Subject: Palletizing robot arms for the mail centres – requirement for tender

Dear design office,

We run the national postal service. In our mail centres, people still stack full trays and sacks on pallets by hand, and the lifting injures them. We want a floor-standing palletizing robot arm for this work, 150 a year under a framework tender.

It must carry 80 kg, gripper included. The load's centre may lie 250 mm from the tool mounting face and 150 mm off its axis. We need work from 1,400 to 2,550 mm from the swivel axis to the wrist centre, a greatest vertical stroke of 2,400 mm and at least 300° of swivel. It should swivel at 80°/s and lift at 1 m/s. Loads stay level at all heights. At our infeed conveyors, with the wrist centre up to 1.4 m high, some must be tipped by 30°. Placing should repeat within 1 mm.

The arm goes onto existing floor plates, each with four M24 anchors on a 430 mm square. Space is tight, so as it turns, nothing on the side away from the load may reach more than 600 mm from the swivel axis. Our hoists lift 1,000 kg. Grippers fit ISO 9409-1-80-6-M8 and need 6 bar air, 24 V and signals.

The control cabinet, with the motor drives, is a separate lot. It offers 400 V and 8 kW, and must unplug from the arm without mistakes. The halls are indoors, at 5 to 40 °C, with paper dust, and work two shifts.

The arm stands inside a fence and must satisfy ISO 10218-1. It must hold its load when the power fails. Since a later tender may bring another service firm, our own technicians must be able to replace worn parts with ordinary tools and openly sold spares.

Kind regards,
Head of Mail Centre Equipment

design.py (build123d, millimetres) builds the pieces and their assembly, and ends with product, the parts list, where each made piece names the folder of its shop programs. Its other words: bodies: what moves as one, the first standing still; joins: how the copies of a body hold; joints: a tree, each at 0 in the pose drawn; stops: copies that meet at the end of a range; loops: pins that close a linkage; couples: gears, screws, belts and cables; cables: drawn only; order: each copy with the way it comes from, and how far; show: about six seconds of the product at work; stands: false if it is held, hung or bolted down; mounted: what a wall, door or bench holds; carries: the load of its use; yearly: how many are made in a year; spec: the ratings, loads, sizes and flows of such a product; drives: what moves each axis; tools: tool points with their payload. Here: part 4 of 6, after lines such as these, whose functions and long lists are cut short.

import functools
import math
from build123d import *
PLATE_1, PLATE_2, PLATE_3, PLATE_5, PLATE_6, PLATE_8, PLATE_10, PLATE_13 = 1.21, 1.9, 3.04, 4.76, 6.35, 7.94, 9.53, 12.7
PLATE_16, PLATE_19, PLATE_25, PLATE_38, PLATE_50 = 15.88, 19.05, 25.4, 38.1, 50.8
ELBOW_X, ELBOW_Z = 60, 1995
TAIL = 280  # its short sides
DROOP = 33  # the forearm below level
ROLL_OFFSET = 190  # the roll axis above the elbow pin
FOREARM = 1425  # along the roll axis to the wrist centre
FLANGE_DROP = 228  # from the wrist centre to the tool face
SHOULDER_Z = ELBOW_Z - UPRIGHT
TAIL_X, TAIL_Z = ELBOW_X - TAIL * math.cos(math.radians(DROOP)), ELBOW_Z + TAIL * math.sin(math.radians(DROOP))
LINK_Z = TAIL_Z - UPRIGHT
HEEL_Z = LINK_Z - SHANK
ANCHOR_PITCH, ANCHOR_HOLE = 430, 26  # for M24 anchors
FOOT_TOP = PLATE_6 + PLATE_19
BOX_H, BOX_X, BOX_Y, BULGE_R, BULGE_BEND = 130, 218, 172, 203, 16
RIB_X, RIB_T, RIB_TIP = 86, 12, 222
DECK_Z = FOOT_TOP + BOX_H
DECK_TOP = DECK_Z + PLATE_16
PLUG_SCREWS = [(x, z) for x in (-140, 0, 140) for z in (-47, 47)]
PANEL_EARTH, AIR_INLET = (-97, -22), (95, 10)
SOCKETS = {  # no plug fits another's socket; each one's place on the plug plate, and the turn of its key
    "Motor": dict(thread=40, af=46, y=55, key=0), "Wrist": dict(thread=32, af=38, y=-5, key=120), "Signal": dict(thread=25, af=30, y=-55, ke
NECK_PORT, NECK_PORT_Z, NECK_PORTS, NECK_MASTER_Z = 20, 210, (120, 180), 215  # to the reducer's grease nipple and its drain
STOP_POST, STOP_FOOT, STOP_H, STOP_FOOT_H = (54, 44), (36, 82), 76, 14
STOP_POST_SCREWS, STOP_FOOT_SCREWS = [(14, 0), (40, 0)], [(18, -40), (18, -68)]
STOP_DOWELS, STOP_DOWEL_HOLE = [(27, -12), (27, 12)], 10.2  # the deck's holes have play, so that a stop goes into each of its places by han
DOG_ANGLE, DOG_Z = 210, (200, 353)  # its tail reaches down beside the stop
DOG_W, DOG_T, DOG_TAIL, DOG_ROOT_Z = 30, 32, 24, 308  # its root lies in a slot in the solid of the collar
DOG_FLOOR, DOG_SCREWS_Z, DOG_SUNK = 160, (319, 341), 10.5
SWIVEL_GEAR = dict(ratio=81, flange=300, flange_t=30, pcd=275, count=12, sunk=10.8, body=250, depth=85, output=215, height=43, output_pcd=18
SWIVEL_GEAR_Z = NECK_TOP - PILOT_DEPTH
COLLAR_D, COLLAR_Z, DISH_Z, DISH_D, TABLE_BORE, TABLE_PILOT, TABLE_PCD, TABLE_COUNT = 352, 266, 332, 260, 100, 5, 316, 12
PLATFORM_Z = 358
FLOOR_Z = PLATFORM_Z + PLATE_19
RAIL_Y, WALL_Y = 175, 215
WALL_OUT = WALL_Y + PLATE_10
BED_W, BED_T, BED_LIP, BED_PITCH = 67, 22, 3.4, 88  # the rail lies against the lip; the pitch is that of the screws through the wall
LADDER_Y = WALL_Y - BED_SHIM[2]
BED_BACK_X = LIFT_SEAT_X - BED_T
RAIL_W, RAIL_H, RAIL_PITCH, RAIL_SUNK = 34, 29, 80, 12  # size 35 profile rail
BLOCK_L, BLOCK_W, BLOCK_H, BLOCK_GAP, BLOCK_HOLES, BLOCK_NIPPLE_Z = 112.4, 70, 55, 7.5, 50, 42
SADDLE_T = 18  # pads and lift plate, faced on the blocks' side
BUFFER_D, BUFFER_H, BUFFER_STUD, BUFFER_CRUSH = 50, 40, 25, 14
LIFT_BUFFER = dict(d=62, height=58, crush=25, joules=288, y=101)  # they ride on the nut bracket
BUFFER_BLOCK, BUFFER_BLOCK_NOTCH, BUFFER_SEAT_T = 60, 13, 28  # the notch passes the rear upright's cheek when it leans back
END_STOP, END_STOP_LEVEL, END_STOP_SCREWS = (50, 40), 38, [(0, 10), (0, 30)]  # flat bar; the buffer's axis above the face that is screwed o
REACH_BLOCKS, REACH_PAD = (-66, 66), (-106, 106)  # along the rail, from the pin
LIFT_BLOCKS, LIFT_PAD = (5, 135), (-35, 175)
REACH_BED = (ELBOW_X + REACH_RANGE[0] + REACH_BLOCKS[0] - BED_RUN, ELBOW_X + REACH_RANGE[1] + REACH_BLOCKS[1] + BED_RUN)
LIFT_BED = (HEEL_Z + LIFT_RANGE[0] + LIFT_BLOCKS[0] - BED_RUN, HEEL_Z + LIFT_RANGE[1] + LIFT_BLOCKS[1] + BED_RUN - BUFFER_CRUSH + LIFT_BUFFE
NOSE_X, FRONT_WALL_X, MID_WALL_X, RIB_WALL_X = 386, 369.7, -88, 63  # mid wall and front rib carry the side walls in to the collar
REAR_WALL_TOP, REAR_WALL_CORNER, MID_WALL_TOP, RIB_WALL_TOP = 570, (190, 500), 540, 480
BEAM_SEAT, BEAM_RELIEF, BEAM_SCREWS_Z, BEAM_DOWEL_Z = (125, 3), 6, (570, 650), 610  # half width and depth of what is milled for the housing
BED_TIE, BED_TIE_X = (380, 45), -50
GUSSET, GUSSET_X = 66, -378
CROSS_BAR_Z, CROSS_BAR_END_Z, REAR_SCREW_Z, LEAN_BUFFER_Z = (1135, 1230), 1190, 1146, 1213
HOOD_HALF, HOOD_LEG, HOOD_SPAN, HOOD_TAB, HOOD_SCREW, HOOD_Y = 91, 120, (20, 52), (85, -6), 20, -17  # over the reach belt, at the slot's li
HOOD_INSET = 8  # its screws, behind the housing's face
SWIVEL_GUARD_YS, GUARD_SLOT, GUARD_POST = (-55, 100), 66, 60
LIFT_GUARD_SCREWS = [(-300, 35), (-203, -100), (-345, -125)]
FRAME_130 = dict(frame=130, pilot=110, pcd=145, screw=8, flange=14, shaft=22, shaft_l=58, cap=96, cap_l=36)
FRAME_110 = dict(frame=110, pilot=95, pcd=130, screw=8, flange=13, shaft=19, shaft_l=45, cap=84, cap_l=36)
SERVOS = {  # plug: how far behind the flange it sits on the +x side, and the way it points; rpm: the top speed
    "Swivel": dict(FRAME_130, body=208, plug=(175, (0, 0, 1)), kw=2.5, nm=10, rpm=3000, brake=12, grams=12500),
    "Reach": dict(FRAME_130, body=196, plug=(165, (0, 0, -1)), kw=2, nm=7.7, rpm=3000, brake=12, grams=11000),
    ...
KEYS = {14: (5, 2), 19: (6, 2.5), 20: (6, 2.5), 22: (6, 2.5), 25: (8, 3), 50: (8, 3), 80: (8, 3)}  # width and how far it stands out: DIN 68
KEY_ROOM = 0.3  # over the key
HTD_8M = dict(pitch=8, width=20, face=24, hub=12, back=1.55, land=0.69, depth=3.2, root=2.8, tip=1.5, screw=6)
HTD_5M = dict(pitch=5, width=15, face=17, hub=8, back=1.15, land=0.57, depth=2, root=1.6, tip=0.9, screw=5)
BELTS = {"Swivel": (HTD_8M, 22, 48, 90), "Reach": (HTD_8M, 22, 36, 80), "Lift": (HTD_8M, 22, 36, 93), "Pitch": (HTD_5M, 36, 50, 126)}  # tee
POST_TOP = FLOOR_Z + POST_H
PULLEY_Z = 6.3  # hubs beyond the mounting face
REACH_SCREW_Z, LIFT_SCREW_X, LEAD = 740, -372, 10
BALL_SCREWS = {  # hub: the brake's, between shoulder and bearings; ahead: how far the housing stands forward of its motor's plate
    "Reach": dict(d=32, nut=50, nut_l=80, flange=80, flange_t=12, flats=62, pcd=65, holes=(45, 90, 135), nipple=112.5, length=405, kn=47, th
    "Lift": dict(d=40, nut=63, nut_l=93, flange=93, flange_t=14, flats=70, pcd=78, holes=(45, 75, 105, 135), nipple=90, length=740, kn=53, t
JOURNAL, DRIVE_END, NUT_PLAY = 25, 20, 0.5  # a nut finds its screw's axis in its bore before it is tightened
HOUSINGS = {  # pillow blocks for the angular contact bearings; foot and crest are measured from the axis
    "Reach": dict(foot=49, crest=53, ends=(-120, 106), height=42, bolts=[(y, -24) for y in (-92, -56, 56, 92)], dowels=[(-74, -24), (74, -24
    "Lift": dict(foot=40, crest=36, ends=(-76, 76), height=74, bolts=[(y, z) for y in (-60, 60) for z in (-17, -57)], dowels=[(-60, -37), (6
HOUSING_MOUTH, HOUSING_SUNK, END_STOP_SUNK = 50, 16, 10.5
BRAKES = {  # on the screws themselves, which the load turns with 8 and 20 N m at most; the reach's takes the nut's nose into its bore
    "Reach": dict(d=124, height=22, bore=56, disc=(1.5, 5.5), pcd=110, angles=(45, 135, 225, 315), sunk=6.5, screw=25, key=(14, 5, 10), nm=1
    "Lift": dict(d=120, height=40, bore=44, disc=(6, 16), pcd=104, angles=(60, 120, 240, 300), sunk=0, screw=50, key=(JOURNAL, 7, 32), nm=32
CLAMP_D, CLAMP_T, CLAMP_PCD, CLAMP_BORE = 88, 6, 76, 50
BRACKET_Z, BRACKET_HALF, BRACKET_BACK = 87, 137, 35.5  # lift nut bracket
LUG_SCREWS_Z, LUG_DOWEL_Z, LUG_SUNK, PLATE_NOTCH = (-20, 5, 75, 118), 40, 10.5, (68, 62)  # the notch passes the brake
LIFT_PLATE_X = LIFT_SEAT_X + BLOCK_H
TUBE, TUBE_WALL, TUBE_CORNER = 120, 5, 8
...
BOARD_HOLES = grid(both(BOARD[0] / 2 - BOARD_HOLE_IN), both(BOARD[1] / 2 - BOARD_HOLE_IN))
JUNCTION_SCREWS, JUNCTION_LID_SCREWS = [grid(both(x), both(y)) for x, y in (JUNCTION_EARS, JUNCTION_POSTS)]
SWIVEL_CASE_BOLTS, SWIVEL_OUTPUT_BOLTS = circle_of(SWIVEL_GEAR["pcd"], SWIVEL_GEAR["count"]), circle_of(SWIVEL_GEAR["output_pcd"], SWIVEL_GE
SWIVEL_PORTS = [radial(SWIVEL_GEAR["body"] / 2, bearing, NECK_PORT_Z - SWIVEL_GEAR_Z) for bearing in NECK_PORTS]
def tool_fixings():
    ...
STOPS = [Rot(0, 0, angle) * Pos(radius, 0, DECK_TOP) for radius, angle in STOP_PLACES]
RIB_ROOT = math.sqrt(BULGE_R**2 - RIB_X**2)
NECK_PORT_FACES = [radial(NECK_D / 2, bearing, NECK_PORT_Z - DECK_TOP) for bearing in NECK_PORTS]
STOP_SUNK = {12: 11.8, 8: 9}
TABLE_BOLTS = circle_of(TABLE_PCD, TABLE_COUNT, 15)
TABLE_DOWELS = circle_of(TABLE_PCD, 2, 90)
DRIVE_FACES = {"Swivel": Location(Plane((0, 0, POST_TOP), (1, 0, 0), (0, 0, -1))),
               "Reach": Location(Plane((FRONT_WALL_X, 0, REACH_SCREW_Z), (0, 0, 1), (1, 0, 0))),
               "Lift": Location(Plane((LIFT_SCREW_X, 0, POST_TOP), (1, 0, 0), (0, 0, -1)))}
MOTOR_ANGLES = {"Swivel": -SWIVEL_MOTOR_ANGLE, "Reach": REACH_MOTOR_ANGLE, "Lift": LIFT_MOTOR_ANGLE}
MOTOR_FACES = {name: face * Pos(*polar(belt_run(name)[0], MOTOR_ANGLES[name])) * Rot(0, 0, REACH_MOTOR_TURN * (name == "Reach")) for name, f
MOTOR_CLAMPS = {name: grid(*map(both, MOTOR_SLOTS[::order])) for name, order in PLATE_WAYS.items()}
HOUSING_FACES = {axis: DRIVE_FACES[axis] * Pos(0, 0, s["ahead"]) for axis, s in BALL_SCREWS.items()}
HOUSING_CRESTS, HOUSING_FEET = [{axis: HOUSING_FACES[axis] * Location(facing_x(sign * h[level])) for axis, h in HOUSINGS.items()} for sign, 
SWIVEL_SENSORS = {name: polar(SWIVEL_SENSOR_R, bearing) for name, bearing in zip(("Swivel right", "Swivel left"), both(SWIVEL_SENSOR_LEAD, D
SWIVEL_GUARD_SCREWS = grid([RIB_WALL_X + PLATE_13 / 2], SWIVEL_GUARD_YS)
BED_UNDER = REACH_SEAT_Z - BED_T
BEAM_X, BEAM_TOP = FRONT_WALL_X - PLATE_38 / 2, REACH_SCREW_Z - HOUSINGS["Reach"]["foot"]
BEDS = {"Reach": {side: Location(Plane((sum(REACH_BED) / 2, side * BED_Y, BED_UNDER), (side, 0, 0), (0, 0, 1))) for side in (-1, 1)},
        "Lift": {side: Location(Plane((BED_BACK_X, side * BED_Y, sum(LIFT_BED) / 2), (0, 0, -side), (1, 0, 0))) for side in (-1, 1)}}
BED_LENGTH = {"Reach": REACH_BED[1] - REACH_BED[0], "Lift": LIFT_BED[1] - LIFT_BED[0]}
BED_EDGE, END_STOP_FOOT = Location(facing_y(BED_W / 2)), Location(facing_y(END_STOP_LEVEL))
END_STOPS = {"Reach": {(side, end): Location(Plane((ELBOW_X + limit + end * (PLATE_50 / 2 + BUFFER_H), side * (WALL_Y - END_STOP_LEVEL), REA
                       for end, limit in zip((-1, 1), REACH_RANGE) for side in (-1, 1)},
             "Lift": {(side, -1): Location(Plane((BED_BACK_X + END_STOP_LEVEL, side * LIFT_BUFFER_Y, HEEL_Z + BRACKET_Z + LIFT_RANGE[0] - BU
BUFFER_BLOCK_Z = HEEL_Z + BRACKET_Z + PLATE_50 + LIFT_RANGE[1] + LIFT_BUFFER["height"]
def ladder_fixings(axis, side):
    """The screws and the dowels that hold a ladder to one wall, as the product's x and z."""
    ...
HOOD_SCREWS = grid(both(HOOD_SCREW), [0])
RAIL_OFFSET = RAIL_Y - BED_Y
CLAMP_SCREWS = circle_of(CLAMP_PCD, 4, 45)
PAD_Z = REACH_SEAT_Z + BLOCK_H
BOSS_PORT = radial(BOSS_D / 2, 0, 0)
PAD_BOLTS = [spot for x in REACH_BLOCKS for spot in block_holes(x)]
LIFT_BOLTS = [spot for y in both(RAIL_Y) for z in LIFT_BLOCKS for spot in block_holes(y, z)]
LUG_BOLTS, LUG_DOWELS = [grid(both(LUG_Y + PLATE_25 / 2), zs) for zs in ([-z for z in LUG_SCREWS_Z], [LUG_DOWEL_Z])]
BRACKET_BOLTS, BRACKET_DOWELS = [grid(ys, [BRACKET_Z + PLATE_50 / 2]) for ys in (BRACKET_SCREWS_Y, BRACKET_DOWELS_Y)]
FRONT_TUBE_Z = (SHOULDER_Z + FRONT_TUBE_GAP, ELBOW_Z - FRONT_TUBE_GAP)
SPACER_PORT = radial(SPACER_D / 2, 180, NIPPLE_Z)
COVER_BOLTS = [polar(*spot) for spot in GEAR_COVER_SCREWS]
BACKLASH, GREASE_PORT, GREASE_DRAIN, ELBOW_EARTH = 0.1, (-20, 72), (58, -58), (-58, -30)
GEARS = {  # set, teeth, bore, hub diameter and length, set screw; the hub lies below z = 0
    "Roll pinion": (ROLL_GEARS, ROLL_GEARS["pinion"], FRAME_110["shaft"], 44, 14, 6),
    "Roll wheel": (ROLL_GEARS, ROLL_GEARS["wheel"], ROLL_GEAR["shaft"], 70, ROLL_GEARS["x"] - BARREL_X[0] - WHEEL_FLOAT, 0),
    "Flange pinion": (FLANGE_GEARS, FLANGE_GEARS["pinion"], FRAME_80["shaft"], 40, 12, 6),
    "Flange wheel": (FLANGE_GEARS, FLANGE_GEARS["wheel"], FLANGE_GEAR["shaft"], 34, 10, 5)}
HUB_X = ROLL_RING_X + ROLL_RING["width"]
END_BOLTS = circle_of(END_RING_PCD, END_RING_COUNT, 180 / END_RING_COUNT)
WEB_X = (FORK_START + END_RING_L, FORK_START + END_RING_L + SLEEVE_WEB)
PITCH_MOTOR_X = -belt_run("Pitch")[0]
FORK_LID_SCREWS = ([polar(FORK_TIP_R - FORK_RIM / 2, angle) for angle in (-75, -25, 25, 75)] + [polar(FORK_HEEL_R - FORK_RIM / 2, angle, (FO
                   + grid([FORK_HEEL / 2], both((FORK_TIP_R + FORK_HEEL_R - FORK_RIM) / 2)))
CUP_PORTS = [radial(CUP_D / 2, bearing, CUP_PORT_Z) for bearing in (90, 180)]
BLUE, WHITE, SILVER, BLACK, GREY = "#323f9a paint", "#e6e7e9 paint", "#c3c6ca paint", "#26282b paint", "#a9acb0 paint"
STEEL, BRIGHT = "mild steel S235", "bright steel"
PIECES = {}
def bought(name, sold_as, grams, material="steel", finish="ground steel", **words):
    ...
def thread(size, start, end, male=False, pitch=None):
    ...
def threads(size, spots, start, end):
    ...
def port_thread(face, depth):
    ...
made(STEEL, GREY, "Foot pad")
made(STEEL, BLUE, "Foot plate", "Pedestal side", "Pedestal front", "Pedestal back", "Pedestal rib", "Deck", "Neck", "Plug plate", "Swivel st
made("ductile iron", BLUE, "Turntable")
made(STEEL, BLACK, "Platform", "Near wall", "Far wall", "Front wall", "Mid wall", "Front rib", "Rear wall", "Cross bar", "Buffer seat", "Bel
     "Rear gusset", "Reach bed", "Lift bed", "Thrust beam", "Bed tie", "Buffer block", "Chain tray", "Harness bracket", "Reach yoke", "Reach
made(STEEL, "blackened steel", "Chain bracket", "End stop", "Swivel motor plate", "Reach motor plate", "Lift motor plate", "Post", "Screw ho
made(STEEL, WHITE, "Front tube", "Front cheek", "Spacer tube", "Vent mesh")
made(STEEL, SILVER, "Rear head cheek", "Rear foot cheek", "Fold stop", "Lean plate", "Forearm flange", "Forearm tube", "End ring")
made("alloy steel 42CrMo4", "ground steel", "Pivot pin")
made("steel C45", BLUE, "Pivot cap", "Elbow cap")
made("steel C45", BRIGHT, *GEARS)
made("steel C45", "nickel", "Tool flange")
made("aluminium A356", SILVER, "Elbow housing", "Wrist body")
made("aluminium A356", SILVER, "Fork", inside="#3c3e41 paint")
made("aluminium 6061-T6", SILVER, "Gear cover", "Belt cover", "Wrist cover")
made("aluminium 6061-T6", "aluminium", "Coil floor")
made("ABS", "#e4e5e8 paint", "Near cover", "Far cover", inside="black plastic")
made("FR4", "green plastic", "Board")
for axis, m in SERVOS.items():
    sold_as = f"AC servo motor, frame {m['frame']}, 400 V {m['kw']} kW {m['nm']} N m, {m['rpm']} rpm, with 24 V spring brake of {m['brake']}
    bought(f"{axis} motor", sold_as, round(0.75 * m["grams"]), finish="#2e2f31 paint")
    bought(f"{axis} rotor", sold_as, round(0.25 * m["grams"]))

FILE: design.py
REDUCERS = {  # as sold; grams of case, output and input; tapped holes of case and output
    "Swivel": ("hollow cycloidal reducer with main bearings 81 to 1, size 300, 2940 N m, tilting moment 12 kN m", (31500, 17500, 6000), [port_thread(face, 16) for face in SWIVEL_PORTS],
               threads(12, SWIVEL_OUTPUT_BOLTS, SWIVEL_GEAR["height"], SWIVEL_GEAR["height"] - 24)),
    "Roll": ("hollow cycloidal reducer 70 to 1, 490 N m", (5200, 7500, 1800), [], []),
    "Pitch": ("strain wave reducer, hollow unit 45, 100 to 1, 459 N m", (2900, 3200, 1300), [], threads(8, circle_of(PITCH_GEAR["output_pcd"], PITCH_GEAR["output_count"], 22.5), 0, 16)),
    "Flange": ("cycloidal reducer with output bearing 81 to 1, 245 N m", (2000, 2500, 450), [], threads(10, tool_fixings(), 0, 17))}
for axis, (sold_as, grams, in_case, in_output) in REDUCERS.items():
    for part, weight, tapped_holes in zip(("case", "output", "input"), grams, (in_case, in_output, [])):
        bought(f"{axis} reducer {part}", sold_as, weight, threads=tapped_holes)
for axis, s in BALL_SCREWS.items():
    sold_as = f"ball screw and nut {s['d']} x {LEAD}, {s['kn']} kN, ends machined"
    bought(f"{axis} screw", sold_as, round(0.0062 * s["d"] ** 2 * (s["length"] + 20)), "bearing steel", BRIGHT, threads=[thread(JOURNAL, (0, 0, PULLEY_Z), (0, 0, -CLAMP_T), True, 1.5)])
    bought(f"{axis} nut", sold_as, round(0.9 * s["d"] ** 2), "bearing steel", threads=[port_thread(nut_port(s), 7)])
for axis, bed in (("Reach", REACH_BED), ("Lift", LIFT_BED)):
    bought(f"{axis} rail", f"profile rail 35, {bed[1] - bed[0]:.0f} long", round(6.3 * (bed[1] - bed[0])), "bearing steel")
bought("Rail block", "profile rail carriage 35, standard, 49.5 kN", 1450, "bearing steel",
       threads=threads(8, block_holes(), BLOCK_H, BLOCK_H - 13) + [thread(6, (BLOCK_L / 2, 0, BLOCK_NIPPLE_Z), (BLOCK_L / 2 - 7, 0, BLOCK_NIPPLE_Z))])
for name, sold_as, outer, inner in (("Roll bearing", "bolted crossed roller bearing 90 x 210 x 25, static 76.8 kN", 3000, 1900), ("Thrust bearing", "pair of angular contact ball screw bearings 25 x 62 x 30, 60 degrees", 290, 170),
                                    ("Lift bearing", "set of four angular contact ball screw bearings 25 x 62 x 60, 60 degrees, three in tandem, 61.5 kN", 580, 340),
                                    ("Input bearing", "sealed thin section ball bearing 6810, 50 x 65 x 7", 30, 22), ("Pivot bearing", "taper roller bearing 30209, 45 x 85 x 20.75", 158, 322)):
    bought(f"{name} outer ring", sold_as, outer, "bearing steel")
    bought(f"{name} inner ring", sold_as, inner, "bearing steel")
BRAKE_PARTS = {"Reach": "Reach brake", "Lift": "Brake"}
for axis, b in BRAKES.items():
    size, height, length = b["key"]
    bought(f"{BRAKE_PARTS[axis]} key", f"parallel key DIN 6885 A {KEYS[size][0]} x {height} x {length}", round(0.0074 * KEYS[size][0] * height * length), finish=BRIGHT)
    for part, grams, finish in zip(("case", "rotor"), b["grams"], ("zinc steel", BRIGHT)):
        bought(f"{BRAKE_PARTS[axis]} {part}", f"spring-applied brake 24 V {b['watts']} W, {b['nm']} N m, bore {JOURNAL} with keyway, with pulse sensor", grams, finish=finish)
PULLEYS = {  # form, teeth, bore, flanged, grams
    "Motor pulley": (HTD_8M, BELTS["Lift"][1], FRAME_130["shaft"], True, 520), "Swivel pulley": (HTD_8M, BELTS["Swivel"][2], SWIVEL_GEAR["shaft"], False, 1800), "Screw pulley": (HTD_8M, BELTS["Lift"][2], DRIVE_END, False, 1400),
    "Reach pulley": (dict(HTD_8M, hub=HTD_8M["hub"] - BALL_SCREWS["Reach"]["ahead"]), BELTS["Reach"][2], DRIVE_END, False, 1330),
    "Pitch motor pulley": (HTD_5M, BELTS["Pitch"][1], FRAME_110["shaft"], True, 160), "Pitch pulley": (HTD_5M, BELTS["Pitch"][2], PITCH_GEAR["shaft"], False, 240)}
for name, (form, teeth, bore, _, grams) in PULLEYS.items():
    bought(name, f"timing pulley {form['pitch']}M, {teeth} teeth, {form['width']} mm belt, bore {bore}, keyway", grams, "aluminium" if form is HTD_5M else "steel", "grey steel",
           threads=[thread(form["screw"], (bore / 2 + 14, 0, set_level(form)), (bore / 2 + KEYS[bore][1] + KEY_ROOM, 0, set_level(form)))])
for axis, (form, _, _, teeth) in BELTS.items():
    grade = "high-torque timing belt 8M with carbon cords, 1700 N" if form is HTD_8M else "timing belt HTD 5M"  # the lift's peak force pulls 1160 N
    bought(f"{axis} belt", f"{grade}, {form['width']} wide, endless, {teeth} teeth", round(0.0007 * form["width"] * form["pitch"] ** 2 * teeth), "rubber", "black rubber", flexible=True)
bought("Boss seal", "greased felt washer 66 x 100 x 4", 5, "felt", "grey felt")
bought("Pivot seal", "metal sealing ring for bearing 30209, outside sealing, 45 x 82 x 0.3", 11, finish="zinc steel")
bought("Pivot shim", "shim rings DIN 988 45 x 55, 1 in all", 6, finish=BRIGHT)
bought("Cap shim", "shim rings DIN 988 56 x 72, 0.5 in all", 6, finish=BRIGHT)
bought("Bed shim", "slotted shims 30 x 25 for M10, 3 in all", 13, "stainless steel", BRIGHT)
bought("Swivel seal", "rotary shaft seal 300 x 325 x 12", 260, "rubber NBR", "black rubber")
bought("Roll seal", "rotary shaft seal 190 x 210 x 10", 110, "rubber NBR", "black rubber")
bought("Buffer", f"polyurethane buffer {BUFFER_D} x {BUFFER_H}, 95 Shore A, stud M10", 130, "rubber PU", "black rubber", threads=[thread(10, (0, 0, 0), (0, 0, -BUFFER_STUD), True)])
bought("Lift buffer", "polyester elastomer buffer {d} x {height}, {joules} J in {crush} mm, stud M12".format(**LIFT_BUFFER), 150, "rubber TPE", "black rubber", threads=[thread(12, (0, 0, 0), (0, 0, -BUFFER_STUD), True)])
bought("Lock nut", "self-locking bearing nut KM5, M25 x 1.5", 45, threads=[thread(JOURNAL, (0, 0, 0), (0, 0, 10), pitch=1.5)])
bought("Key", "parallel key DIN 6885 A 6 x 6 x 28", 8, finish=BRIGHT)
bought("Grease nipple", "cone head grease nipple M6", 3, finish="zinc steel", threads=[thread(6, (0, 0, 0), (0, 0, -5.5), True)])
bought("Blanking plug", f"blanking plug for a {NECK_PORT} hole", 2, "rubber", "#323f9a plastic")
SENSOR_THREAD = [thread(12, (0, 0, 0), (0, 0, SENSOR_L - 6), True, 1)]
bought("Limit switch", "inductive proximity switch M12 x 1, range 4 mm, 24 V, normally closed", 25, "brass", "nickel", threads=SENSOR_THREAD)
bought("Range sensor", "light sensor M12 x 1 with background suppression, range 20 to 200 mm, 24 V, normally closed", 25, "brass", "nickel", threads=SENSOR_THREAD)
bought("Sensor nut", "panel nut M12 x 1", 3, "brass", "nickel", threads=[thread(12, (0, 0, 0), (0, 0, SENSOR_NUT), pitch=1)])
bought("Union nut", "panel nut M14 x 1", 2, "brass", "nickel", threads=[thread(14, (0, 0, 0), (0, 0, SENSOR_NUT), pitch=1)])
FITTINGS = {"Air": ("Air union", "Union nut", "angled push-in bulkhead union M14 x 1 for 8 mm hose, 10 bar"), "Tool": ("Tool socket", "Sensor nut", "angled panel socket M12 x 1, 8 poles, 24 V 2 A")}
for line, (name, _, sold_as) in FITTINGS.items():
    bought(name, sold_as, 30, "brass", "nickel", threads=[thread(OUTLETS[line][0], (0, 0, 0), (0, 0, 16), True, 1)])
bought("Air coupling", "straight push-in bulkhead union M14 x 1 for 8 mm hose, 10 bar", 25, "brass", "nickel", threads=[thread(OUTLETS["Air"][0], (0, 0, 0), (0, 0, AIR_COUPLING_ENDS[0]), True, 1)])
SOCKET_RATINGS = {"Motor": "three servo motors of 400 V 30 A with brakes, encoders and earth", "Wrist": "three servo motors of 400 V 15 A with brakes, encoders and earth", "Signal": "26 poles, 24 V 5 A"}
for name, s in SOCKETS.items():
    sold_as = f"M{s['thread']}, key at {s['key']} degrees, {SOCKET_RATINGS[name]}"
    bought(f"{name} socket", f"circular panel socket with flat, {sold_as}", 4 * s["thread"], "brass", "nickel", threads=[thread(s["thread"], (0, 0, 20), (0, 0, -18), True, 1.5)])
    if name in HARNESS_SPOTS:
        bought(f"{name} plug", f"circular cable plug {sold_as}", 6 * s["thread"], "brass", "nickel", threads=[thread(s["thread"], (0, 0, 6), (0, 0, 20), pitch=1.5)])
    bought(f"{name} socket nut", f"panel nut M{s['thread']} x 1.5", round(0.6 * s["thread"]), "brass", "nickel", threads=[thread(s["thread"], (0, 0, 0), (0, 0, 5), pitch=1.5)])
for name, grams, tapped_holes in (("Junction box", 420, threads(3, BOARD_HOLES, BOARD_Z, BOARD_Z - 6) + threads(4, JUNCTION_LID_SCREWS, JUNCTION[2], JUNCTION[2] - 10)), ("Junction lid", 175, [])):
    bought(name, "die-cast junction box 180 x 120 x 45 with lid, gasket and sealed cable entries, IP 65", grams, "aluminium", GREY, threads=tapped_holes)
bought("Cable clamp", "split cable clamp block with rubber inserts for eight lines", 45, "PA6", "black plastic")
for name, grams in (("Cable chain", 520), ("Chain end", 40)):
    bought(name, "energy chain 57 x 25 inside, bend radius 75, 11 links, with dividers and two feet with strain relief combs", grams, "PA6", "black plastic")
bought("Web seal", "split rubber cable plug for a 100 hole, four lines of 8 mm", 190, "rubber", "black rubber")
bought("Cable bush", "split rubber cable bush for a 34 bore, one line of 8 mm", 20, "rubber", "black rubber")
bought("Cable coupling", "in-line plug and coupling M15 for a servo motor of 400 V 15 A with brake, encoder and earth", 60, "brass", "nickel")
bought("Grommet", "cable grommet for a 40 hole in 5 mm", 8, "rubber", "black rubber")
bought("Edge strip", "rubber edge protector for 10 mm plate, 310 long", 25, "rubber", "black rubber")
bought("Cable clip", "lined clip for 18 to 19 mm, M5", 8, finish="zinc steel")
bought("Crown cup", "recessed cup washer M5, 27 x 8", 6, "stainless steel", "blackened steel")
bought("Fan guard", "wire finger guard 120", 35, finish="zinc steel")
bought("Earth lug", "ring terminal M6 with toothed face, 6 mm2", 3, "copper", "tin")
bought("Fan", "fan 120 x 38, 24 V 7 W", 300, "PBT", "black plastic")
for length in (COIL_POST, GUARD_POST, TRAY_POST, *SEAM_POSTS[-1], *SEAM_POSTS[1]):
    bought(f"Standoff M5x{length}", f"hexagon standoff M5 x {length}, male and female", round(0.35 * length, 1), finish="zinc steel",
           threads=[thread(5, (0, 0, 0), (0, 0, -9), True), thread(5, (0, 0, length), (0, 0, length - 12.5))])
WASHERS = {6: (6.4, 12, 1.6), 10: (10.5, 20, 2)}
PIECES.update({f"Washer M{size}": {"bought": f"ISO7089 M{size}"} for size in WASHERS}, Dowel={"bought": "ISO2338 10x30"})

# ---------------------------------------------------------------- where each copy lies, and how it gets there
PLACES, BODIES, JOINS, COUPLES, SPINDLES = {}, {"pedestal": []}, [], [], []
PX, NX, PY, NY, PZ, NZ = (1, 0, 0), (-1, 0, 0), (0, 1, 0), (0, -1, 0), (0, 0, 1), (0, 0, -1)
FLIP, SIDES = Rot(180, 0, 0), (-1, 1)


def on(plane, x=0, y=0, z=0):
    return Location(plane) * Pos(x, y, z)


def point(place, x=0, y=0, z=0):
    return [round(c, 4) for c in (place * Pos(x, y, z)).position]


def way(place, direction=PZ):
    return [round(c, 6) for c in (place * Pos(*direction)).position - place.position]


def copies(name, body, *places):
    """Notes copies of a piece on a body, and gives their names."""
    known = PLACES.setdefault(name, [])
    names = [f"{name}-{len(known) + k + 1}" for k in range(len(places))]
    known += places
    BODIES.setdefault(body, []).extend(names)
    return names


def put(names, towards=None, travel=0, **words):
    return {"put": names, **({"from": list(towards), "travel": travel} if towards else {}), **words}


def group(name, steps, *how, **words):
    return [{"group": name, "steps": steps}, put([f"@{name}"], *how, **words)]


def fit(name, body, place, travel, direction=PZ, **joins):
    """One copy that comes along one of its own axes, with its joins to what is there."""
    names = copies(name, body, place)
    JOINS.extend([names[0], other, kind] for kind, others in joins.items() for other in others)
    return put(names, way(place, direction), travel)


def screws(size, length, body, face, spots=((0, 0),), kind="Screw", then=()):
    """Screws whose heads bear on a face; then: their further way out, where the frame closes round them.
    Cap screws are grade 12.9; all are set with medium thread locker, which also seals the holes that open into a gear case."""
    name = f"{kind} M{size}x{length}"
    PIECES[name] = {"bought": {"Screw": "ISO4762", "Button screw": "ISO7380", "Set screw": "ISO4026"}[kind] + f" M{size}x{length}", "finish": "blackened steel"}
    names = copies(name, body, *[face * Pos(*spot) for spot in spots])
    return put(names, path=[[c * (length + 2) for c in way(face)], *map(list, then)]) if then else put(names, way(face), length + 2)


def washed_screws(size, length, body, face, spots):
    return [put(copies(f"Washer M{size}", body, *[face * Pos(*spot) for spot in spots]), way(face), 5), screws(size, length, body, face * Pos(0, 0, WASHERS[size][2]), spots)]


def earthed(body, place, length=12):
    """A lug under a screw of its own, on a masked spot."""
    return [fit("Earth lug", body, place, 10), *washed_screws(6, length, body, place * Pos(0, 0, 1), [(0, 0)])]


def dowels(body, face, spots, holder, depth=16):
    """They are pressed into the piece behind the face."""
    return [fit("Dowel", body, face * Pos(*spot, -depth), 40, press=holder) for spot in spots]


def nipple(body, face, travel=8):
    return fit("Grease nipple", body, face, travel)


def standoffs(length, face, spots=((0, 0),), body="turret"):
    return put(copies(f"Standoff M5x{length}", body, *[face * Pos(*spot) for spot in spots]), way(face), 12)


def outlet(line, body, place, wall):
    name, nut, _ = FITTINGS[line]
    return [fit(name, body, place, 20, NZ), fit(nut, body, place * Pos(0, 0, wall), 20)]


def socket(name, body, place, wall):
    return [fit(f"{name} socket", body, place, 30), fit(f"{name} socket nut", body, place * Pos(0, 0, -wall) * FLIP, 25)]


def set_screw(size, length, body, hub, shaft, level):
    """It bears on the key."""
    return screws(size, length, body, hub * on(facing_x(shaft / 2 + KEYS[shaft][1] + length), 0, level), kind="Set screw")


def bearing(name, outer_body, inner_body, place, travel, direction=PZ):
    return put(copies(f"{name} outer ring", outer_body, place) + copies(f"{name} inner ring", inner_body, place), way(place, direction), travel)


def spindle(name, carrier, place):
    """A shaft that turns all round on its carrier."""
    SPINDLES.append({"name": name, "type": "hinge", "on": carrier, "moves": name, "at": point(place), "axis": way(place)})


def servo(axis, carrier, flange, shaft):
    """The motor on its flange, and its rotor turned as the wheel on it needs."""
    rotor = f"{axis.lower()} rotor"
    spindle(rotor, carrier, flange)
    return copies(f"{axis} motor", carrier, flange) + copies(f"{axis} rotor", rotor, shaft)


def servo_screws(axis, length, carrier, flange):
    m = SERVOS[axis]
    return screws(m["screw"], length, carrier, flange * on(under(-m["flange"])), servo_bolts(m))


def reducer(axis, case_body, output_body, case, output, shaft, ratio):
    """The input is geared to the motor, and so turns on the motor's body."""
    name = f"{axis.lower()} input"
    spindle(name, output_body if axis == "Swivel" else case_body, case)
    parts = copies(f"{axis} reducer case", case_body, case) + copies(f"{axis} reducer output", output_body, output) + copies(f"{axis} reducer input", name, shaft)
    COUPLES.append({"follows": name, "drive": axis.lower(), "ratio": ratio, "between": [parts[2], parts[1]], "unit": True})
    return parts


def belt_frames(axis, driven, bearing_angle):
    """The belt's frame, and the turn of the motor's and the driven shaft at which their teeth lie in it."""
    (form, small, large, _), (centres, slope) = BELTS[axis], belt_run(axis)
    frame = driven * Pos(*polar(centres, bearing_angle)) * Rot(0, 0, bearing_angle + 180)
    turn = lambda along, teeth: Rot(0, 0, 90 - math.degrees(slope) + 360 * along / (form["pitch"] * teeth))
    return frame, frame * turn(form["pitch"] / 2, small), frame * Pos(centres, 0) * turn(centres * math.cos(slope) - form["pitch"] / 2, large)


def pulley(name, body, place, towards=None, travel=50):
    """It goes on with its set screw started."""
    form, _, bore = PULLEYS[name][:3]
    return group(f"{body} pulley", [put(copies(name, body, place)), set_screw(form["screw"], 10, body, place, bore, set_level(form))], towards or way(place), travel)


def belt(axis, carrier, frame, driven_joint):
    names = copies(f"{axis} belt", carrier, frame * Pos(0, 0, belt_level(BELTS[axis][0])))
    wheels = [name for body in (f"{axis.lower()} rotor", driven_joint) for name in BODIES[body] if "pulley" in name]
    COUPLES.append({"follows": f"{axis.lower()} rotor", "drive": driven_joint, "between": wheels, "belt": names[0]})
    return put(names, in_place="wound")  # the endless belt is led in between the posts, round the flanged pulley and onto the plain one, with the motor slack in its slots


BELT_FRAMES = {axis: belt_frames(axis, face, MOTOR_ANGLES[axis]) for axis, face in DRIVE_FACES.items()}
HUB = Pos(0, 0, PULLEY_Z)
MOTOR_FLANGES = {axis: face * Pos(0, 0, -PLATE_13) for axis, face in MOTOR_FACES.items()}


def motor_unit(axis):
    """A main motor on its plate, with its pulley."""
    flange, shaft = MOTOR_FLANGES[axis], BELT_FRAMES[axis][1]
    return [put(copies(f"{axis} motor plate", "turret", flange)), put(servo(axis, "turret", flange, shaft * Pos(0, 0, -PLATE_13)), way(flange, NZ), 65), servo_screws(axis, 25, "turret", flange),
            *pulley("Motor pulley", f"{axis.lower()} rotor", shaft * HUB)]


def tensioned(axis, driven_joint):
    """The belt, and the screws that clamp the motor when it is tight."""
    face, length = (MOTOR_FACES[axis] * Pos(0, 0, PLATE_13), 30) if axis == "Reach" else (MOTOR_FLANGES[axis] * FLIP, 100)
    return [belt(axis, "turret", BELT_FRAMES[axis][0] * HUB, driven_joint), *washed_screws(10, length, "turret", face, MOTOR_CLAMPS[axis])]


def posts(face, spots):
    return put(copies("Post", "turret", *[face * Pos(*spot) for spot in spots]), PZ, 20)


TABLE = Rot(0, 0, DOG_ANGLE)
PANEL = on(facing_x(-BOX_X - PLATE_10, -1), 0, FOOT_TOP + BOX_H / 2)
PANEL_LUG = PANEL * Pos(*PANEL_EARTH) * Rot(0, 0, 90) * FLIP
PANEL_UNION = PANEL * Pos(*AIR_INLET) * Rot(0, 0, -90)


def pedestal_steps():
    """MIG fillet welds; the neck's seat and its holes are cut after welding."""
    body, level, foot, sides = "pedestal", FOOT_TOP + BOX_H / 2, ["Foot plate-1"], ["Pedestal side-1", "Pedestal side-2"]
    steps = [put(copies("Foot plate", body, Pos(0, 0, PLATE_6)))]
    steps += [fit("Foot pad", body, Rot(0, 0, 90 * k) * Pos(ANCHOR_PITCH / 2, ANCHOR_PITCH / 2), 10, NZ, weld=foot) for k in range(4)]
    steps += [fit("Pedestal side", body, Rot(0, 0, turn) * Pos(0, 0, FOOT_TOP), 10, weld=foot) for turn in (0, 180)]
    steps += [fit(name, body, on(facing_x(side * BOX_X, side), 0, level), 40, weld=foot + sides) for name, side in (("Pedestal front", 1), ("Pedestal back", -1))]
    steps += [fit("Pedestal rib", body, Rot(0, 0, 180 * k) * Pos(0, 0, level) * Rot(0, over, 0) * Pos(RIB_X, RIB_ROOT), 70, PY, weld=[sides[k]]) for k in (0, 1) for over in (0, 180)]
    steps += [fit("Deck", body, Pos(0, 0, DECK_Z), 10, weld=sides + ["Pedestal front-1", "Pedestal back-1"]), fit("Neck", body, Pos(0, 0, DECK_TOP), 10, weld=["Deck-1"])]
    panel = [put(copies("Plug plate", body, PANEL))]
    for name, s in SOCKETS.items():
        panel += socket(name, body, PANEL * Pos(s["y"], 0, PLATE_8), PLATE_8)
    panel += outlet("Air", body, PANEL_UNION, PLATE_8) + earthed(body, PANEL_LUG, 10)
    return [*steps, *group("plug panel", panel, NX, 40), screws(6, 16, body, PANEL * Pos(0, 0, PLATE_8), PLUG_SCREWS)]


def swivel_steps():
    """The reducer's main bearings carry the turret alone."""
    body, g, seat_z, dog = "pedestal", SWIVEL_GEAR, Pos(0, 0, SWIVEL_GEAR_Z), TABLE * on(Plane((DOG_FLOOR, 0, 0), PZ, PX))
    fill, drain = [seat_z * on(face) for face in SWIVEL_PORTS]
    steps = [put(reducer("Swivel", body, "turret", seat_z, TABLE * seat_z, BELT_FRAMES["Swivel"][2] * Pos(0, 0, POST_TOP - SWIVEL_GEAR_Z) * FLIP, -g["ratio"]), PZ, 100),
             screws(10, 45, body, seat_z * Pos(0, 0, g["flange_t"] - g["sunk"]), SWIVEL_CASE_BOLTS), nipple(body, fill, 60), screws(6, 12, body, drain, then=[[50 * c for c in way(drain)]])]
    steps += [fit("Blanking plug", body, Pos(0, 0, DECK_TOP) * on(face), 20, press=["Neck-1"]) for face in NECK_PORT_FACES]
    steps += group("turntable", [put(copies("Turntable", "turret", TABLE)), fit("Swivel seal", "turret", Pos(0, 0, COLLAR_Z), 25, NZ, press=["Turntable-1"])], PZ, 230)
    steps += [screws(12, 50, "turret", TABLE * Pos(0, 0, DISH_Z), SWIVEL_OUTPUT_BOLTS), fit("Swivel dog", "turret", dog, 20), screws(10, 40, "turret", dog * Pos(0, 0, DOG_T - DOG_SUNK), grid(DOG_SCREWS_Z, [0]))]
    for place in STOPS:
        stop = copies("Swivel stop", body, place)
        steps += group(stop[0].lower(), [put(stop), *dowels(body, place * FLIP, STOP_DOWELS, stop)], PZ, 200)
        steps += [screws(12, 80, body, place * Pos(0, 0, STOP_H - STOP_SUNK[12]), STOP_POST_SCREWS), screws(8, 20, body, place * Pos(0, 0, STOP_FOOT_H - STOP_SUNK[8]), STOP_FOOT_SCREWS)]
    return steps + dowels("turret", Pos(0, 0, PLATFORM_Z), TABLE_DOWELS, ["Turntable-1"])


WALLS = {-1: on(Plane((0, -WALL_OUT, 0), PX, NY)), 1: on(Plane((0, WALL_OUT, 0), NX, PY))}  # their outer faces
BUFFER_SEAT = on(facing_x(BED_BACK_X), 0, LEAN_BUFFER_Z)
SENSOR_FACES = {**{name: on(facing_y(WALL_Y - proud), x, -z) for name, (x, z, proud) in SENSOR_SPOTS.items()}, **{name: Pos(*spot, PLATFORM_Z - SENSOR_NUT) for name, spot in SWIVEL_SENSORS.items()}}
BUFFERS = {}


def on_wall(side, x, z):
    return WALLS[side] * Pos(-side * x, z)


def frame_steps():
    """MIG fillet welds, 8 mm on both sides of the mid wall and the front rib. The frame is too big for the mill, so the slides have ladders of their own."""
    body, floor, walls = "turret", ["Platform-1"], ["Near wall-1", "Far wall-1"]
    steps = [put(copies("Platform", body, Pos(0, 0, PLATFORM_Z))), fit("Near wall", body, on(facing_y(-WALL_Y, -1)), 10, PY, weld=floor), fit("Far wall", body, on(facing_y(WALL_OUT, -1)), 10, PY, weld=floor),
             fit("Mid wall", body, on(facing_x(MID_WALL_X)), 900, PY, weld=floor + walls), fit("Front rib", body, on(facing_x(RIB_WALL_X)), 900, PY, weld=floor + walls)]
    steps += [fit("Rear gusset", body, on(facing_x(GUSSET_X + PLATE_10 * (side > 0), -side), -WALL_Y, FLOOR_Z), 900, PY, weld=[*floor, wall]) for side, wall in zip(SIDES, walls)]
    steps = [*group("frame", steps, PZ, 140), screws(12, 40, body, Pos(0, 0, FLOOR_Z), TABLE_BOLTS)]
    for name in SWIVEL_SENSORS:
        face = SENSOR_FACES[name]
        steps += [fit("Range sensor", body, face, 30), fit("Sensor nut", body, face, 10, NZ), fit("Sensor nut", body, face * Pos(0, 0, SENSOR_NUT + PLATE_19), 30)]
    return steps


def wall_sensors():
    steps = []
    for name, (_, _, proud) in SENSOR_SPOTS.items():
        face, inward = SENSOR_FACES[name], [[0, -30, 0], [45, 0, 0]] if "Lift" in name else [[0, -110, 0]]
        steps += [fit("Range sensor" if name == "Lean" else "Limit switch", "turret", face, 40), put(copies("Sensor nut", "turret", face * Pos(0, 0, proud) * FLIP), path=[*inward, [0, 0, 900]]),
                  fit("Sensor nut", "turret", face * Pos(0, 0, proud + PLATE_10), 30)]
    return steps


def beds(axis, member):
    """They are MIG welded onto a cross member, in a jig."""
    return [fit(f"{axis} bed", "turret", place, 10, weld=member) for place in BEDS[axis].values()]


def guide_steps(axis, centre, blocks, towards, member):
    """Rails, blocks and the housing's dowels go onto the milled ladder."""
    steps, carriage = dowels("turret", HOUSING_FEET[axis], HOUSINGS[axis]["dowels"], member), f"{axis.lower()} carriage"
    for place in BEDS[axis].values():
        rail = place * Pos(0, RAIL_OFFSET, BED_T)
        sense = Vector(way(rail, PX)).dot(Vector(towards))
        steps += [fit(f"{axis} rail", "turret", rail, 10), screws(8, 30, "turret", rail * Pos(0, 0, RAIL_H - RAIL_SUNK), grid(rail_holes(BED_LENGTH[axis]), [0]))]
        for along, end in zip(blocks, SIDES):  # the nipples look away from the carriage
            runner = rail * Pos(sense * (centre + along), 0) * Rot(0, 0, 90 - 90 * sense * end)
            steps += [put(copies("Rail block", carriage, runner), towards, 600), nipple(carriage, runner * on(facing_x(BLOCK_L / 2), 0, BLOCK_NIPPLE_Z))]
    return steps


def shimmed(axis):
    """The ladder is set to the swivel's axis with a gauge, and the lift's to the reach's. Each gap is filled as it is found; then the dowel holes are reamed through the walls."""
    steps = []
    for side, bed in zip(SIDES, (f"{axis} bed-1", f"{axis} bed-2")):
        bolts, pins = ladder_fixings(axis, side)
        for x, z in bolts:
            entry = NX if axis == "Lift" else PZ if z > BED_UNDER else PX
            steps += [fit("Bed shim", "turret", on(Plane((x, side * LADDER_Y, z), Vector(entry).cross(Vector(0, side, 0)), (0, side, 0))), 250 if entry == PZ else 70, PY)]
        steps += [screws(10, 30, "turret", WALLS[side], [(-side * x, z) for x, z in bolts])]
        steps += [step for x, z in pins for step in dowels("turret", on_wall(side, x, z), [(0, 0)], ["Thrust beam-1" if (x, z) == (BEAM_X, BEAM_DOWEL_Z) else bed], 30)]
    return steps


def end_stops(axis, end, wall, length, *way_in):
    steps = []
    for side in SIDES:
        place = END_STOPS[axis][side, end]
        stop, buffer = copies("End stop", "turret", place), fit("Buffer", "turret", place, BUFFER_STUD + 2)
        BUFFERS[axis, end] = buffer["put"][0]
        steps += [*group(stop[0].lower(), [put(stop), buffer], *way_in), screws(10, length, "turret", place * END_STOP_FOOT * Pos(0, 0, wall), END_STOP_SCREWS)]
    return steps


def screw_unit(axis, nut, carriage, housing, thrust, wheel):
    """A ball screw with its carriage, its bearings and a brake of its own, so that the arm doesn't hang on the belt."""
    s, b, brake, face = BALL_SCREWS[axis], BRAKES[axis], BRAKE_PARTS[axis], HOUSING_FACES[axis]
    turning, moving, shaft, roof = f"{axis.lower()} screw", f"{axis.lower()} carriage", BELT_FRAMES[axis][2] * Pos(0, 0, s["ahead"]), Pos(0, 0, -HOUSINGS[axis]["height"]) * FLIP
    spindle(turning, "turret", face)
    pair = copies(f"{axis} screw", turning, shaft) + copies(f"{axis} nut", moving, nut)
    COUPLES.append({"follows": turning, "drive": axis.lower(), "ratio": -360 / LEAD * sum(way(face)), "between": pair, "unit": True})
    return [put(pair), *group(moving, carriage, way(nut), 600), screws(8, 25 + 5 * (axis == "Lift"), moving, nut * on(under(-s["flange_t"])), nut_holes(s)), nipple(moving, nut * on(nut_port(s))),
            fit(f"{brake} key", turning, shaft, 8, PX), put(copies(f"{brake} case", "turret", face * roof) + copies(f"{brake} rotor", turning, shaft * roof), way(face), 170),
            fit(housing, "turret", face, 130), bearing(thrust, "turret", turning, face * Pos(0, 0, -CLAMP_T - s["thrust"][2]), 120), fit("Lock nut", turning, shaft * Pos(0, 0, -CLAMP_T), 60),
            fit("Clamp ring", "turret", face, 60), screws(6, 16, "turret", face * Pos(0, 0, CLAMP_T), CLAMP_SCREWS), fit("Key", turning, shaft, 6, PX),
            screws(6, b["screw"], "turret", face * roof * Pos(0, 0, b["height"] - b["sunk"]), brake_screws(axis), then=[(-b["sunk"], 0, 0), (0, 0, 250)] * (axis == "Reach")), *pulley(wheel, turning, shaft * HUB)]


def housing_screws(axis):
    return screws(12, HOUSINGS[axis]["screw"], "turret", HOUSING_CRESTS[axis] * Pos(0, 0, -HOUSING_SUNK), HOUSINGS[axis]["bolts"])


PIVOTS = {"shoulder": (ELBOW_X, SHOULDER_Z), "elbow": (ELBOW_X, ELBOW_Z), "tail": (TAIL_X, TAIL_Z), "link": (TAIL_X, LINK_Z), "heel": (TAIL_X, HEEL_Z)}


def flank(pivot, side, y=0, along=PX):
    """A face beside a pivot that looks outward."""
    return on(Plane((PIVOTS[pivot][0], side * y, PIVOTS[pivot][1]), along, (0, side, 0)))


def cup(pivot, side, body, y, holder):
    return fit("Pivot bearing outer ring", body, flank(pivot, side, y - TAPER["width"]), 25, press=[holder])


def cone(pivot, side, body, y):
    return fit("Pivot bearing inner ring", body, flank(pivot, side, y - TAPER["width"]), 25)


def packed(pivot, body):
    """Inner rings and sealing rings turn with the outer member. A short dummy pin keeps them in place until the real pin pushes it out."""
    return [step for side in SIDES for step in (cone(pivot, side, body, CONE_Y), fit("Pivot seal", body, flank(pivot, side, CONE_Y), 8))]


def pinned(pivot, body):
    """The caps slide in, and their screws seat them on the pin. The shims under their noses set the bearings' preload, those under their flanges hold the fork sideways."""
    steps, travel = [fit("Pivot pin", body, flank(pivot, -1), 330)], 150 if pivot == "heel" else 35
    for side in SIDES:
        steps += [fit("Pivot shim", body, flank(pivot, side, CONE_Y + PIVOT_SEAL[2]), travel), fit("Cap shim", body, flank(pivot, side, LUG_OUT), travel),
                  fit("Elbow cap" if pivot == "elbow" else "Pivot cap", body, flank(pivot, side), travel), screws(8, 25, body, flank(pivot, side, LUG_OUT + CAP_T - CAP_SUNK), then=[(0, side * 120, 0)] * (pivot == "heel"))]
    return steps

def motor_steps():
    """The swivel's drive goes in while the frame is still open above."""
    guard = Pos(0, 0, RIB_WALL_TOP)
    steps = [*pulley("Swivel pulley", "swivel input", BELT_FRAMES["Swivel"][2] * HUB, PZ, 100), posts(MOTOR_FACES["Swivel"], MOTOR_CLAMPS["Swivel"]), *group("swivel motor", motor_unit("Swivel"), PZ, 900), *tensioned("Swivel", "swivel input")]
    return steps + [fit("Swivel guard", "turret", guard, 800), screws(5, 12, "turret", guard * Pos(0, 0, PLATE_3), SWIVEL_GUARD_SCREWS, "Button screw")]


def reach_steps():
    """The whole slide is built and run on the bench, and then lowered between the walls."""
    body, yoke, beam = "reach carriage", on(facing_x(ELBOW_X + PLATE_50 / 2, -1), 0, REACH_SCREW_Z), copies("Thrust beam", "turret", on(facing_x(FRONT_WALL_X - PLATE_38)))
    pads, hood = [on(Plane((ELBOW_X, side * RAIL_Y, PAD_Z), (side, 0, 0), PZ)) for side in SIDES], HOUSING_CRESTS["Reach"] * Pos(-HOOD_Y, -HOOD_INSET)
    steps = [put(beam), *beds("Reach", beam), fit("Bed tie", "turret", on(facing_x(BED_TIE_X), 0, BED_UNDER - BED_TIE[1] / 2), 10, NY, weld=["Reach bed-1", "Reach bed-2"]),
             fit("Front wall", "turret", on(facing_x(FRONT_WALL_X)), 20, weld=beam), *guide_steps("Reach", ELBOW_X - sum(REACH_BED) / 2, REACH_BLOCKS, PX, beam)]
    carriage = [put(copies("Reach yoke", body, yoke)), fit("Reach boss", body, flank("shoulder", -1), 60, PY, weld=["Reach yoke-1"]), *[fit("Reach pad", body, pad, 60, NZ, weld=["Reach yoke-1"]) for pad in pads]]
    for side in SIDES:
        carriage += [cup("shoulder", side, body, BOSS_HALF, "Reach boss-1"), cone("shoulder", side, "link", BOSS_HALF), fit("Boss seal", body, flank("shoulder", side, BOSS_HALF), 5, glue=["Reach boss-1"])]
    carriage += [nipple(body, flank("shoulder", -1) * on(BOSS_PORT))]
    steps += group("reach screw", screw_unit("Reach", yoke * on(under(PLATE_50)) * Rot(0, 0, 90), carriage, "Screw housing", "Thrust bearing", "Reach pulley"), PZ, 100)
    steps += [housing_screws("Reach"), *[screws(8, 30, body, pad * Pos(0, 0, SADDLE_T), PAD_BOLTS) for pad in pads], *group("reach motor", motor_unit("Reach"), NX, 60), *tensioned("Reach", "reach screw")]
    steps += [fit("Belt hood", "turret", hood, 130), screws(5, 12, "turret", hood * Pos(0, 0, PLATE_2), HOOD_SCREWS, "Button screw")]
    return [*group("reach slide", steps, PZ, 850), *shimmed("Reach"), *[step for end in SIDES for step in end_stops("Reach", end, PLATE_10, 30, PZ, 500)]]


def lift_steps():
    """This slide is built on the bench too, and goes in from behind. Its carriage is bolted and dowelled from finished pieces."""
    body, plate, bracket, back = "lift carriage", on(facing_x(LIFT_PLATE_X), 0, HEEL_Z), Pos(LIFT_SCREW_X, 0, HEEL_Z + BRACKET_Z), on(facing_x(BED_BACK_X, -1))
    wall, bar, blocks = copies("Rear wall", "turret", back), ["Cross bar-1"], [Pos(LIFT_SCREW_X, -LIFT_BUFFER["y"], BUFFER_BLOCK_Z + PLATE_25) * FLIP, Pos(LIFT_SCREW_X, LIFT_BUFFER["y"], BUFFER_BLOCK_Z)]
    steps = [put(wall), *beds("Lift", wall), fit("Cross bar", "turret", back, 20, weld=["Lift bed-1", "Lift bed-2"]), fit("Buffer seat", "turret", BUFFER_SEAT, 20, weld=bar),
             *[fit("Buffer block", "turret", place, 20, PX, weld=bar) for place in blocks], *guide_steps("Lift", HEEL_Z - sum(LIFT_BED) / 2, LIFT_BLOCKS, PZ, wall)]
    steps += [*end_stops("Lift", -1, PLATE_25 - END_STOP_SUNK, 35, PX, 100), fit("Buffer", "turret", BUFFER_SEAT * Pos(0, 0, BUFFER_SEAT_T), BUFFER_STUD + 2)]
    carriage = [put(copies("Lift plate", body, plate))]
    for y, (across, up) in zip((LUG_Y, -LUG_OUT), LUG_DOWELS):
        lug = fit("Lift lug", body, flank("heel", -1, y), 10, PX)
        carriage += [lug, *dowels(body, plate * on(under(SADDLE_T)), [(across, -up)], lug["put"])]
    carriage += [screws(10, 30, body, plate * on(under(LUG_SUNK)), LUG_BOLTS), fit("Nut bracket", body, bracket, 10, NX), *dowels(body, plate, BRACKET_DOWELS, ["Nut bracket-1"]), screws(12, 40, body, plate * Pos(0, 0, SADDLE_T), BRACKET_BOLTS)]
    carriage += [fit("Lift buffer", body, bracket * Pos(0, y, PLATE_50), BUFFER_STUD + 2) for y in both(LIFT_BUFFER["y"])]
    steps += group("lift screw", screw_unit("Lift", bracket * on(under(PLATE_50)), carriage, "Lift housing", "Lift bearing", "Screw pulley"), PX, 120)
    steps += [housing_screws("Lift"), screws(8, 30, body, plate * Pos(0, 0, SADDLE_T), LIFT_BOLTS)]
    guard, gate = Pos(0, 0, FLOOR_Z + GUARD_POST), [[70, 0, 0], [0, 0, 15], [0, -320, 0]]
    return [standoffs(GUARD_POST, Pos(0, 0, FLOOR_Z), LIFT_GUARD_SCREWS), *group("lift slide", steps, NX, 320), *shimmed("Lift"), posts(MOTOR_FACES["Lift"], MOTOR_CLAMPS["Lift"]),
            put(copies("Lift guard", "turret", guard), path=gate), screws(5, 12, "turret", guard * Pos(0, 0, PLATE_3), LIFT_GUARD_SCREWS, "Button screw", gate),
            *group("lift motor", motor_unit("Lift"), NY, 200), *tensioned("Lift", "lift screw")]


def upright(body, tube, ends):
    """A tube with its cheeks and spacers, MIG welded, and then bored: one end at a time lies on the mill, set by a pin in the bore that is finished."""
    steps, fittings = [put(tube)], []
    for name, pivots, along in ends:
        cheeks = [fit(name, body, flank(pivots[0], side, TUBE / 2, along), 10, weld=tube) for side in SIDES]
        names, spaced = [step["put"][0] for step in cheeks], [flank(pivot, -1, -TUBE / 2) for pivot in pivots if pivot != "shoulder"]
        steps += cheeks + [fit("Spacer tube", body, place, TUBE, PX, weld=names) for place in spaced]
        fittings += [cup(pivot, side, body, CONE_Y, holder) for pivot in pivots for side, holder in zip(SIDES, names)] + [nipple(body, place * on(SPACER_PORT)) for place in spaced]
    return steps, fittings


UPRIGHT_LUG = on(facing_y(TUBE / 2), ELBOW_X + UPRIGHT_EARTH[0], -UPRIGHT_EARTH[1]) * Rot(0, 0, 90)
LINK_WAY = (TAIL_X - ELBOW_X, 0, TAIL_Z - ELBOW_Z)
TIE_PLACE = flank("shoulder", -1, 0, LINK_WAY) * Pos(TAIL - TIE_AT, 0)
FOLD_STOP = Pos(TAIL_X, 0, LINK_Z) * Rot(0, FOLD_ANGLE - 90, 0) * Pos(TIE_AT, 0, TIE[1] / 2 + BUFFER_H + PLATE_19) * FLIP
SENSOR_FACES["Fold"] = TIE_PLACE * on(facing_y(FOLD_SENSOR_SUNK - TIE[1] / 2))


def link_frame():
    """Two links, tied into one fork."""
    steps = [put(copies("Link tie", "link", TIE_PLACE)), fit("Range sensor", "link", SENSOR_FACES["Fold"], 40), fit("Sensor nut", "link", TIE_PLACE * on(facing_y(TIE[1] / 2)), 20)]
    for side in SIDES:
        place = flank("shoulder", side, LUG_Y, LINK_WAY)
        steps += [fit("Link", "link", place, 10), screws(10, 45, "link", place * Pos(TAIL - TIE_AT, 0, PLATE_25), TIE_SCREWS)]
    return steps


def linkage_steps():
    body, foot = "rear upright", ["Rear foot cheek-1", "Rear foot cheek-2"]
    front, front_fittings = upright("front upright", copies("Front tube", "front upright", Pos(ELBOW_X, 0, FRONT_TUBE_Z[0])), [("Front cheek", ["elbow"], NZ), ("Front cheek", ["shoulder"], PZ)])
    front += front_fittings + [fit("Grommet", "front upright", on(facing_y(TUBE / 2), ELBOW_X + CABLE_PORT_X, -CABLE_PORT_Z), 12, snap=["Front tube-1"])] + packed("elbow", "elbow")
    rear, rear_fittings = upright(body, copies("Rear tube", body, Pos(TAIL_X, 0, REAR_TUBE_Z[0])), [("Rear head cheek", ["tail"], NZ), ("Rear foot cheek", ["heel", "link"], PZ)])
    rear += [fit("Lean plate", body, on(facing_x(TAIL_X - TUBE / 2), 0, REAR_TUBE_Z[0] - LEAN_PLATE_H / 2), 20, NZ, weld=["Rear tube-1"] + foot), fit("Fold stop", body, FOLD_STOP, 130, PX, weld=foot)]
    rear += rear_fittings + [fit("Buffer", body, FOLD_STOP * Pos(*spot, PLATE_19), BUFFER_STUD + 2) for spot in FOLD_BUFFERS] + packed("tail", "elbow") + packed("link", "link") + packed("heel", "lift carriage")
    rear += group("link frame", link_frame(), PX, 130) + pinned("link", "link")
    return [*group("front upright", front, PZ, 480), *[fit("Spacer ring", "link", flank("shoulder", side, BOSS_HALF), 30) for side in SIDES], *packed("shoulder", "link"),
            *group(body, rear, PZ, 1350), *pinned("heel", "lift carriage"), *pinned("shoulder", "link"), *earthed("front upright", UPRIGHT_LUG, 10)]


ARM = Pos(ELBOW_X, 0, ELBOW_Z) * Rot(0, DROOP, 0) * Pos(0, 0, ROLL_OFFSET)
FORK = ARM * Pos(FOREARM, 0, 0)
WRIST = FORK * Rot(0, -DROOP, 0)
TOOL = WRIST * Pos(0, 0, -FLANGE_DROP)
WRIST_LID = WRIST * on(facing_y(DISC_Y, -1))
FORK_OUTLETS = {line: FORK * on(facing_y(FORK_Y[1]), *spot) * Rot(0, 0, turn) for line, (_, spot, turn) in OUTLETS.items()}
GEAR_COVER = ARM * on(facing_x(BARREL_X[0] - PLATE_13))
ELBOW_LUG = GEAR_COVER * Pos(*ELBOW_EARTH) * Rot(0, 0, -90) * FLIP
MOTOR_FLANGES.update(Roll=GEAR_COVER * Pos(*ROLL_MOTOR), Pitch=FORK * on(facing_y(BELT_FLOOR_Y), PITCH_MOTOR_X) * Rot(0, 0, 180), Flange=WRIST * on(under(CUP_Z[1]), 0, -FLANGE_MOTOR_Y) * Rot(0, 0, 180))


def geared(name, body, place, travel, direction):
    _, _, bore, _, hub_l, screw = GEARS[name]
    return [fit(name, body, place, travel, direction)] + ([set_screw(screw, 8, body, place, bore, -hub_l / 2)] if screw else [])


def clamped(body, place):
    return [fit("Cable clamp", body, place, 10), screws(5, 50, body, place * Pos(0, 0, CLAMP_LEVEL + 10), CLAMP_BOLTS)]


def elbow_steps():
    """The gear cover and the motor are bedded in flange sealant. The forearm is too long for the lathe:
    its ends are turned before they are MIG welded on their spigots"""
    body, axial, g = "elbow", ARM * on(facing_x(0)), ROLL_GEAR
    ring, turn, shaft = axial * Pos(0, 0, ROLL_RING_X), Rot(0, 0, LOBE_ANGLE), GEAR_COVER * Pos(*ROLL_MOTOR) * Rot(0, 0, LOBE_ANGLE + 180 / ROLL_GEARS["pinion"])
    forearm = [put(copies("Forearm flange", "forearm", axial)), fit("Forearm tube", "forearm", axial * Pos(0, 0, ARM_X[0]), 15, weld=["Forearm flange-1"]),
               fit("End ring", "forearm", axial * Pos(0, 0, ARM_X[1]), 15, weld=["Forearm tube-1"])]
    steps = [put(copies("Elbow housing", body, ARM)), put(reducer("Roll", body, "forearm", ring * FLIP, ring * FLIP, ring * turn * FLIP, -g["ratio"]), way(axial), 300), bearing("Roll bearing", body, "forearm", ring, 40),
             screws(8, 50, body, axial * Pos(0, 0, HUB_X - ROLL_RING["sunk"]), circle_of(ROLL_RING["outer_pcd"], ROLL_RING["outer_count"])),
             fit("Roll seal", body, axial * Pos(0, 0, BARREL_X[1] - ROLL_SEAL[2]), 15, press=["Elbow housing-1"]), *group("forearm", forearm, way(axial), 20),
             screws(8, 140, "forearm", ring * on(under(-g["length"])), circle_of(ROLL_RING["inner_pcd"], ROLL_RING["inner_count"])), *geared("Roll wheel", "roll input", axial * turn * Pos(0, 0, ROLL_GEARS["x"]), 50, NZ)]
    flange = MOTOR_FLANGES["Roll"]
    lid = [put(copies("Gear cover", body, GEAR_COVER)), bearing("Input bearing", body, "roll input", GEAR_COVER * Pos(0, 0, PLATE_13 - INPUT_BEARING[2]), 10),
           nipple(body, GEAR_COVER * Pos(*GREASE_PORT) * FLIP), screws(6, 12, body, GEAR_COVER * Pos(*GREASE_DRAIN) * FLIP), *earthed(body, ELBOW_LUG)]
    motor = [put(servo("Roll", body, flange, shaft)), *geared("Roll pinion", "roll rotor", shaft * Pos(0, 0, ROLL_GEARS["x"] - BARREL_X[0] + PLATE_13), 40, PZ)]
    COUPLES.append({"follows": "roll rotor", "drive": "roll input", "ratio": ROLL_GEARS["wheel"] / ROLL_GEARS["pinion"], "between": ["Roll pinion-1", "Roll wheel-1"]})
    steps += [*group("gear cover", lid, way(axial, NZ), 50), screws(6, 25, body, GEAR_COVER * FLIP, [(y, -z) for y, z in COVER_BOLTS])]
    return [*steps, *group("roll motor", motor, way(axial, NZ), 50), servo_screws("Roll", 25, body, flange), *clamped(body, GEAR_COVER * Pos(0, ELBOW_CLAMP_Z) * FLIP)]


def fork_steps():
    """The screws of the motor's plate are left snug until the belt is tight."""
    body, g, flange = "forearm", PITCH_GEAR, MOTOR_FLANGES["Pitch"]
    level = lambda y: FORK * on(facing_y(y))
    frame, motor_shaft, shaft = belt_frames("Pitch", level(0), 180)
    at = lambda place, y: place * Pos(0, 0, y)
    steps = [fit("Fork", body, FORK, 30, PX), screws(10, 40, body, FORK * on(facing_x(WEB_X[1])), END_BOLTS, then=[[160 * c for c in way(ARM, PX)], (0, -250, 0)]),
             put(copies("Web seal", body, FORK * on(facing_x(WEB_X[1]))), path=[[200 * c for c in way(ARM, PX)], [0, -250, 0]]),
             put(reducer("Pitch", body, "wrist", level(g["face"]), WRIST * on(facing_y(g["face"])), at(shaft, g["face"]), -g["ratio"]), NY, 70),
             screws(6, 16, body, FORK * on(facing_y(FORK_Y[0] - g["flange_t"] + 6.5, -1)), circle_of(g["pcd"], g["count"], 180 / g["count"])),
             fit("Pitch motor plate", body, flange, 70), *washed_screws(6, 20, body, at(flange, PLATE_10), PITCH_SLOTS), put(servo("Pitch", body, flange, at(motor_shaft, BELT_FLOOR_Y)), NY, 260), servo_screws("Pitch", 25, body, flange)]
    small, large = pulley("Pitch motor pulley", "pitch rotor", at(motor_shaft, PITCH_PULLEY_Y)), pulley("Pitch pulley", "pitch input", at(shaft, PITCH_PULLEY_Y))
    clip, floor, lid = level(BELT_FLOOR_Y + COIL_POST) * Pos(CLIP_AT[0], -CLIP_AT[1]), level(BELT_FLOOR_Y + COIL_POST), level(FORK_Y[1])
    JOINS.append(["Web seal-1", "Fork-1", "press"])
    steps += [*small, *large, belt("Pitch", body, at(frame, PITCH_PULLEY_Y), "pitch input")]
    steps += [fit("Cable bush", "wrist", WRIST * on(facing_y(BUSH_Y[0])), 45, press=["Pitch reducer output-1"]), standoffs(COIL_POST, level(BELT_FLOOR_Y), COIL_POSTS + [(CLIP_AT[0], -CLIP_AT[1])], body),
              fit("Coil floor", body, floor, 25), screws(5, 12, body, at(floor, PLATE_3), COIL_POSTS, "Button screw")]
    coupling = [put(copies("Cable clip", body, clip)), fit("Cable coupling", body, clip * on(facing_x(0), CLIP_OFFSET, COUPLING[0] / 2 + 1), COUPLING[1], clamp=["Cable clip-1"])]
    cover_parts = [put(copies("Belt cover", body, lid))] + [step for line, place in FORK_OUTLETS.items() for step in outlet(line, body, place, PLATE_3)]
    steps += [*group("cable coupling", coupling, PY, 25), screws(5, 12, body, at(clip, 1), kind="Button screw")]
    return [*steps, *group("belt cover", cover_parts, PY, 20), screws(5, 12, body, at(lid, PLATE_3), FORK_LID_SCREWS, "Button screw")]
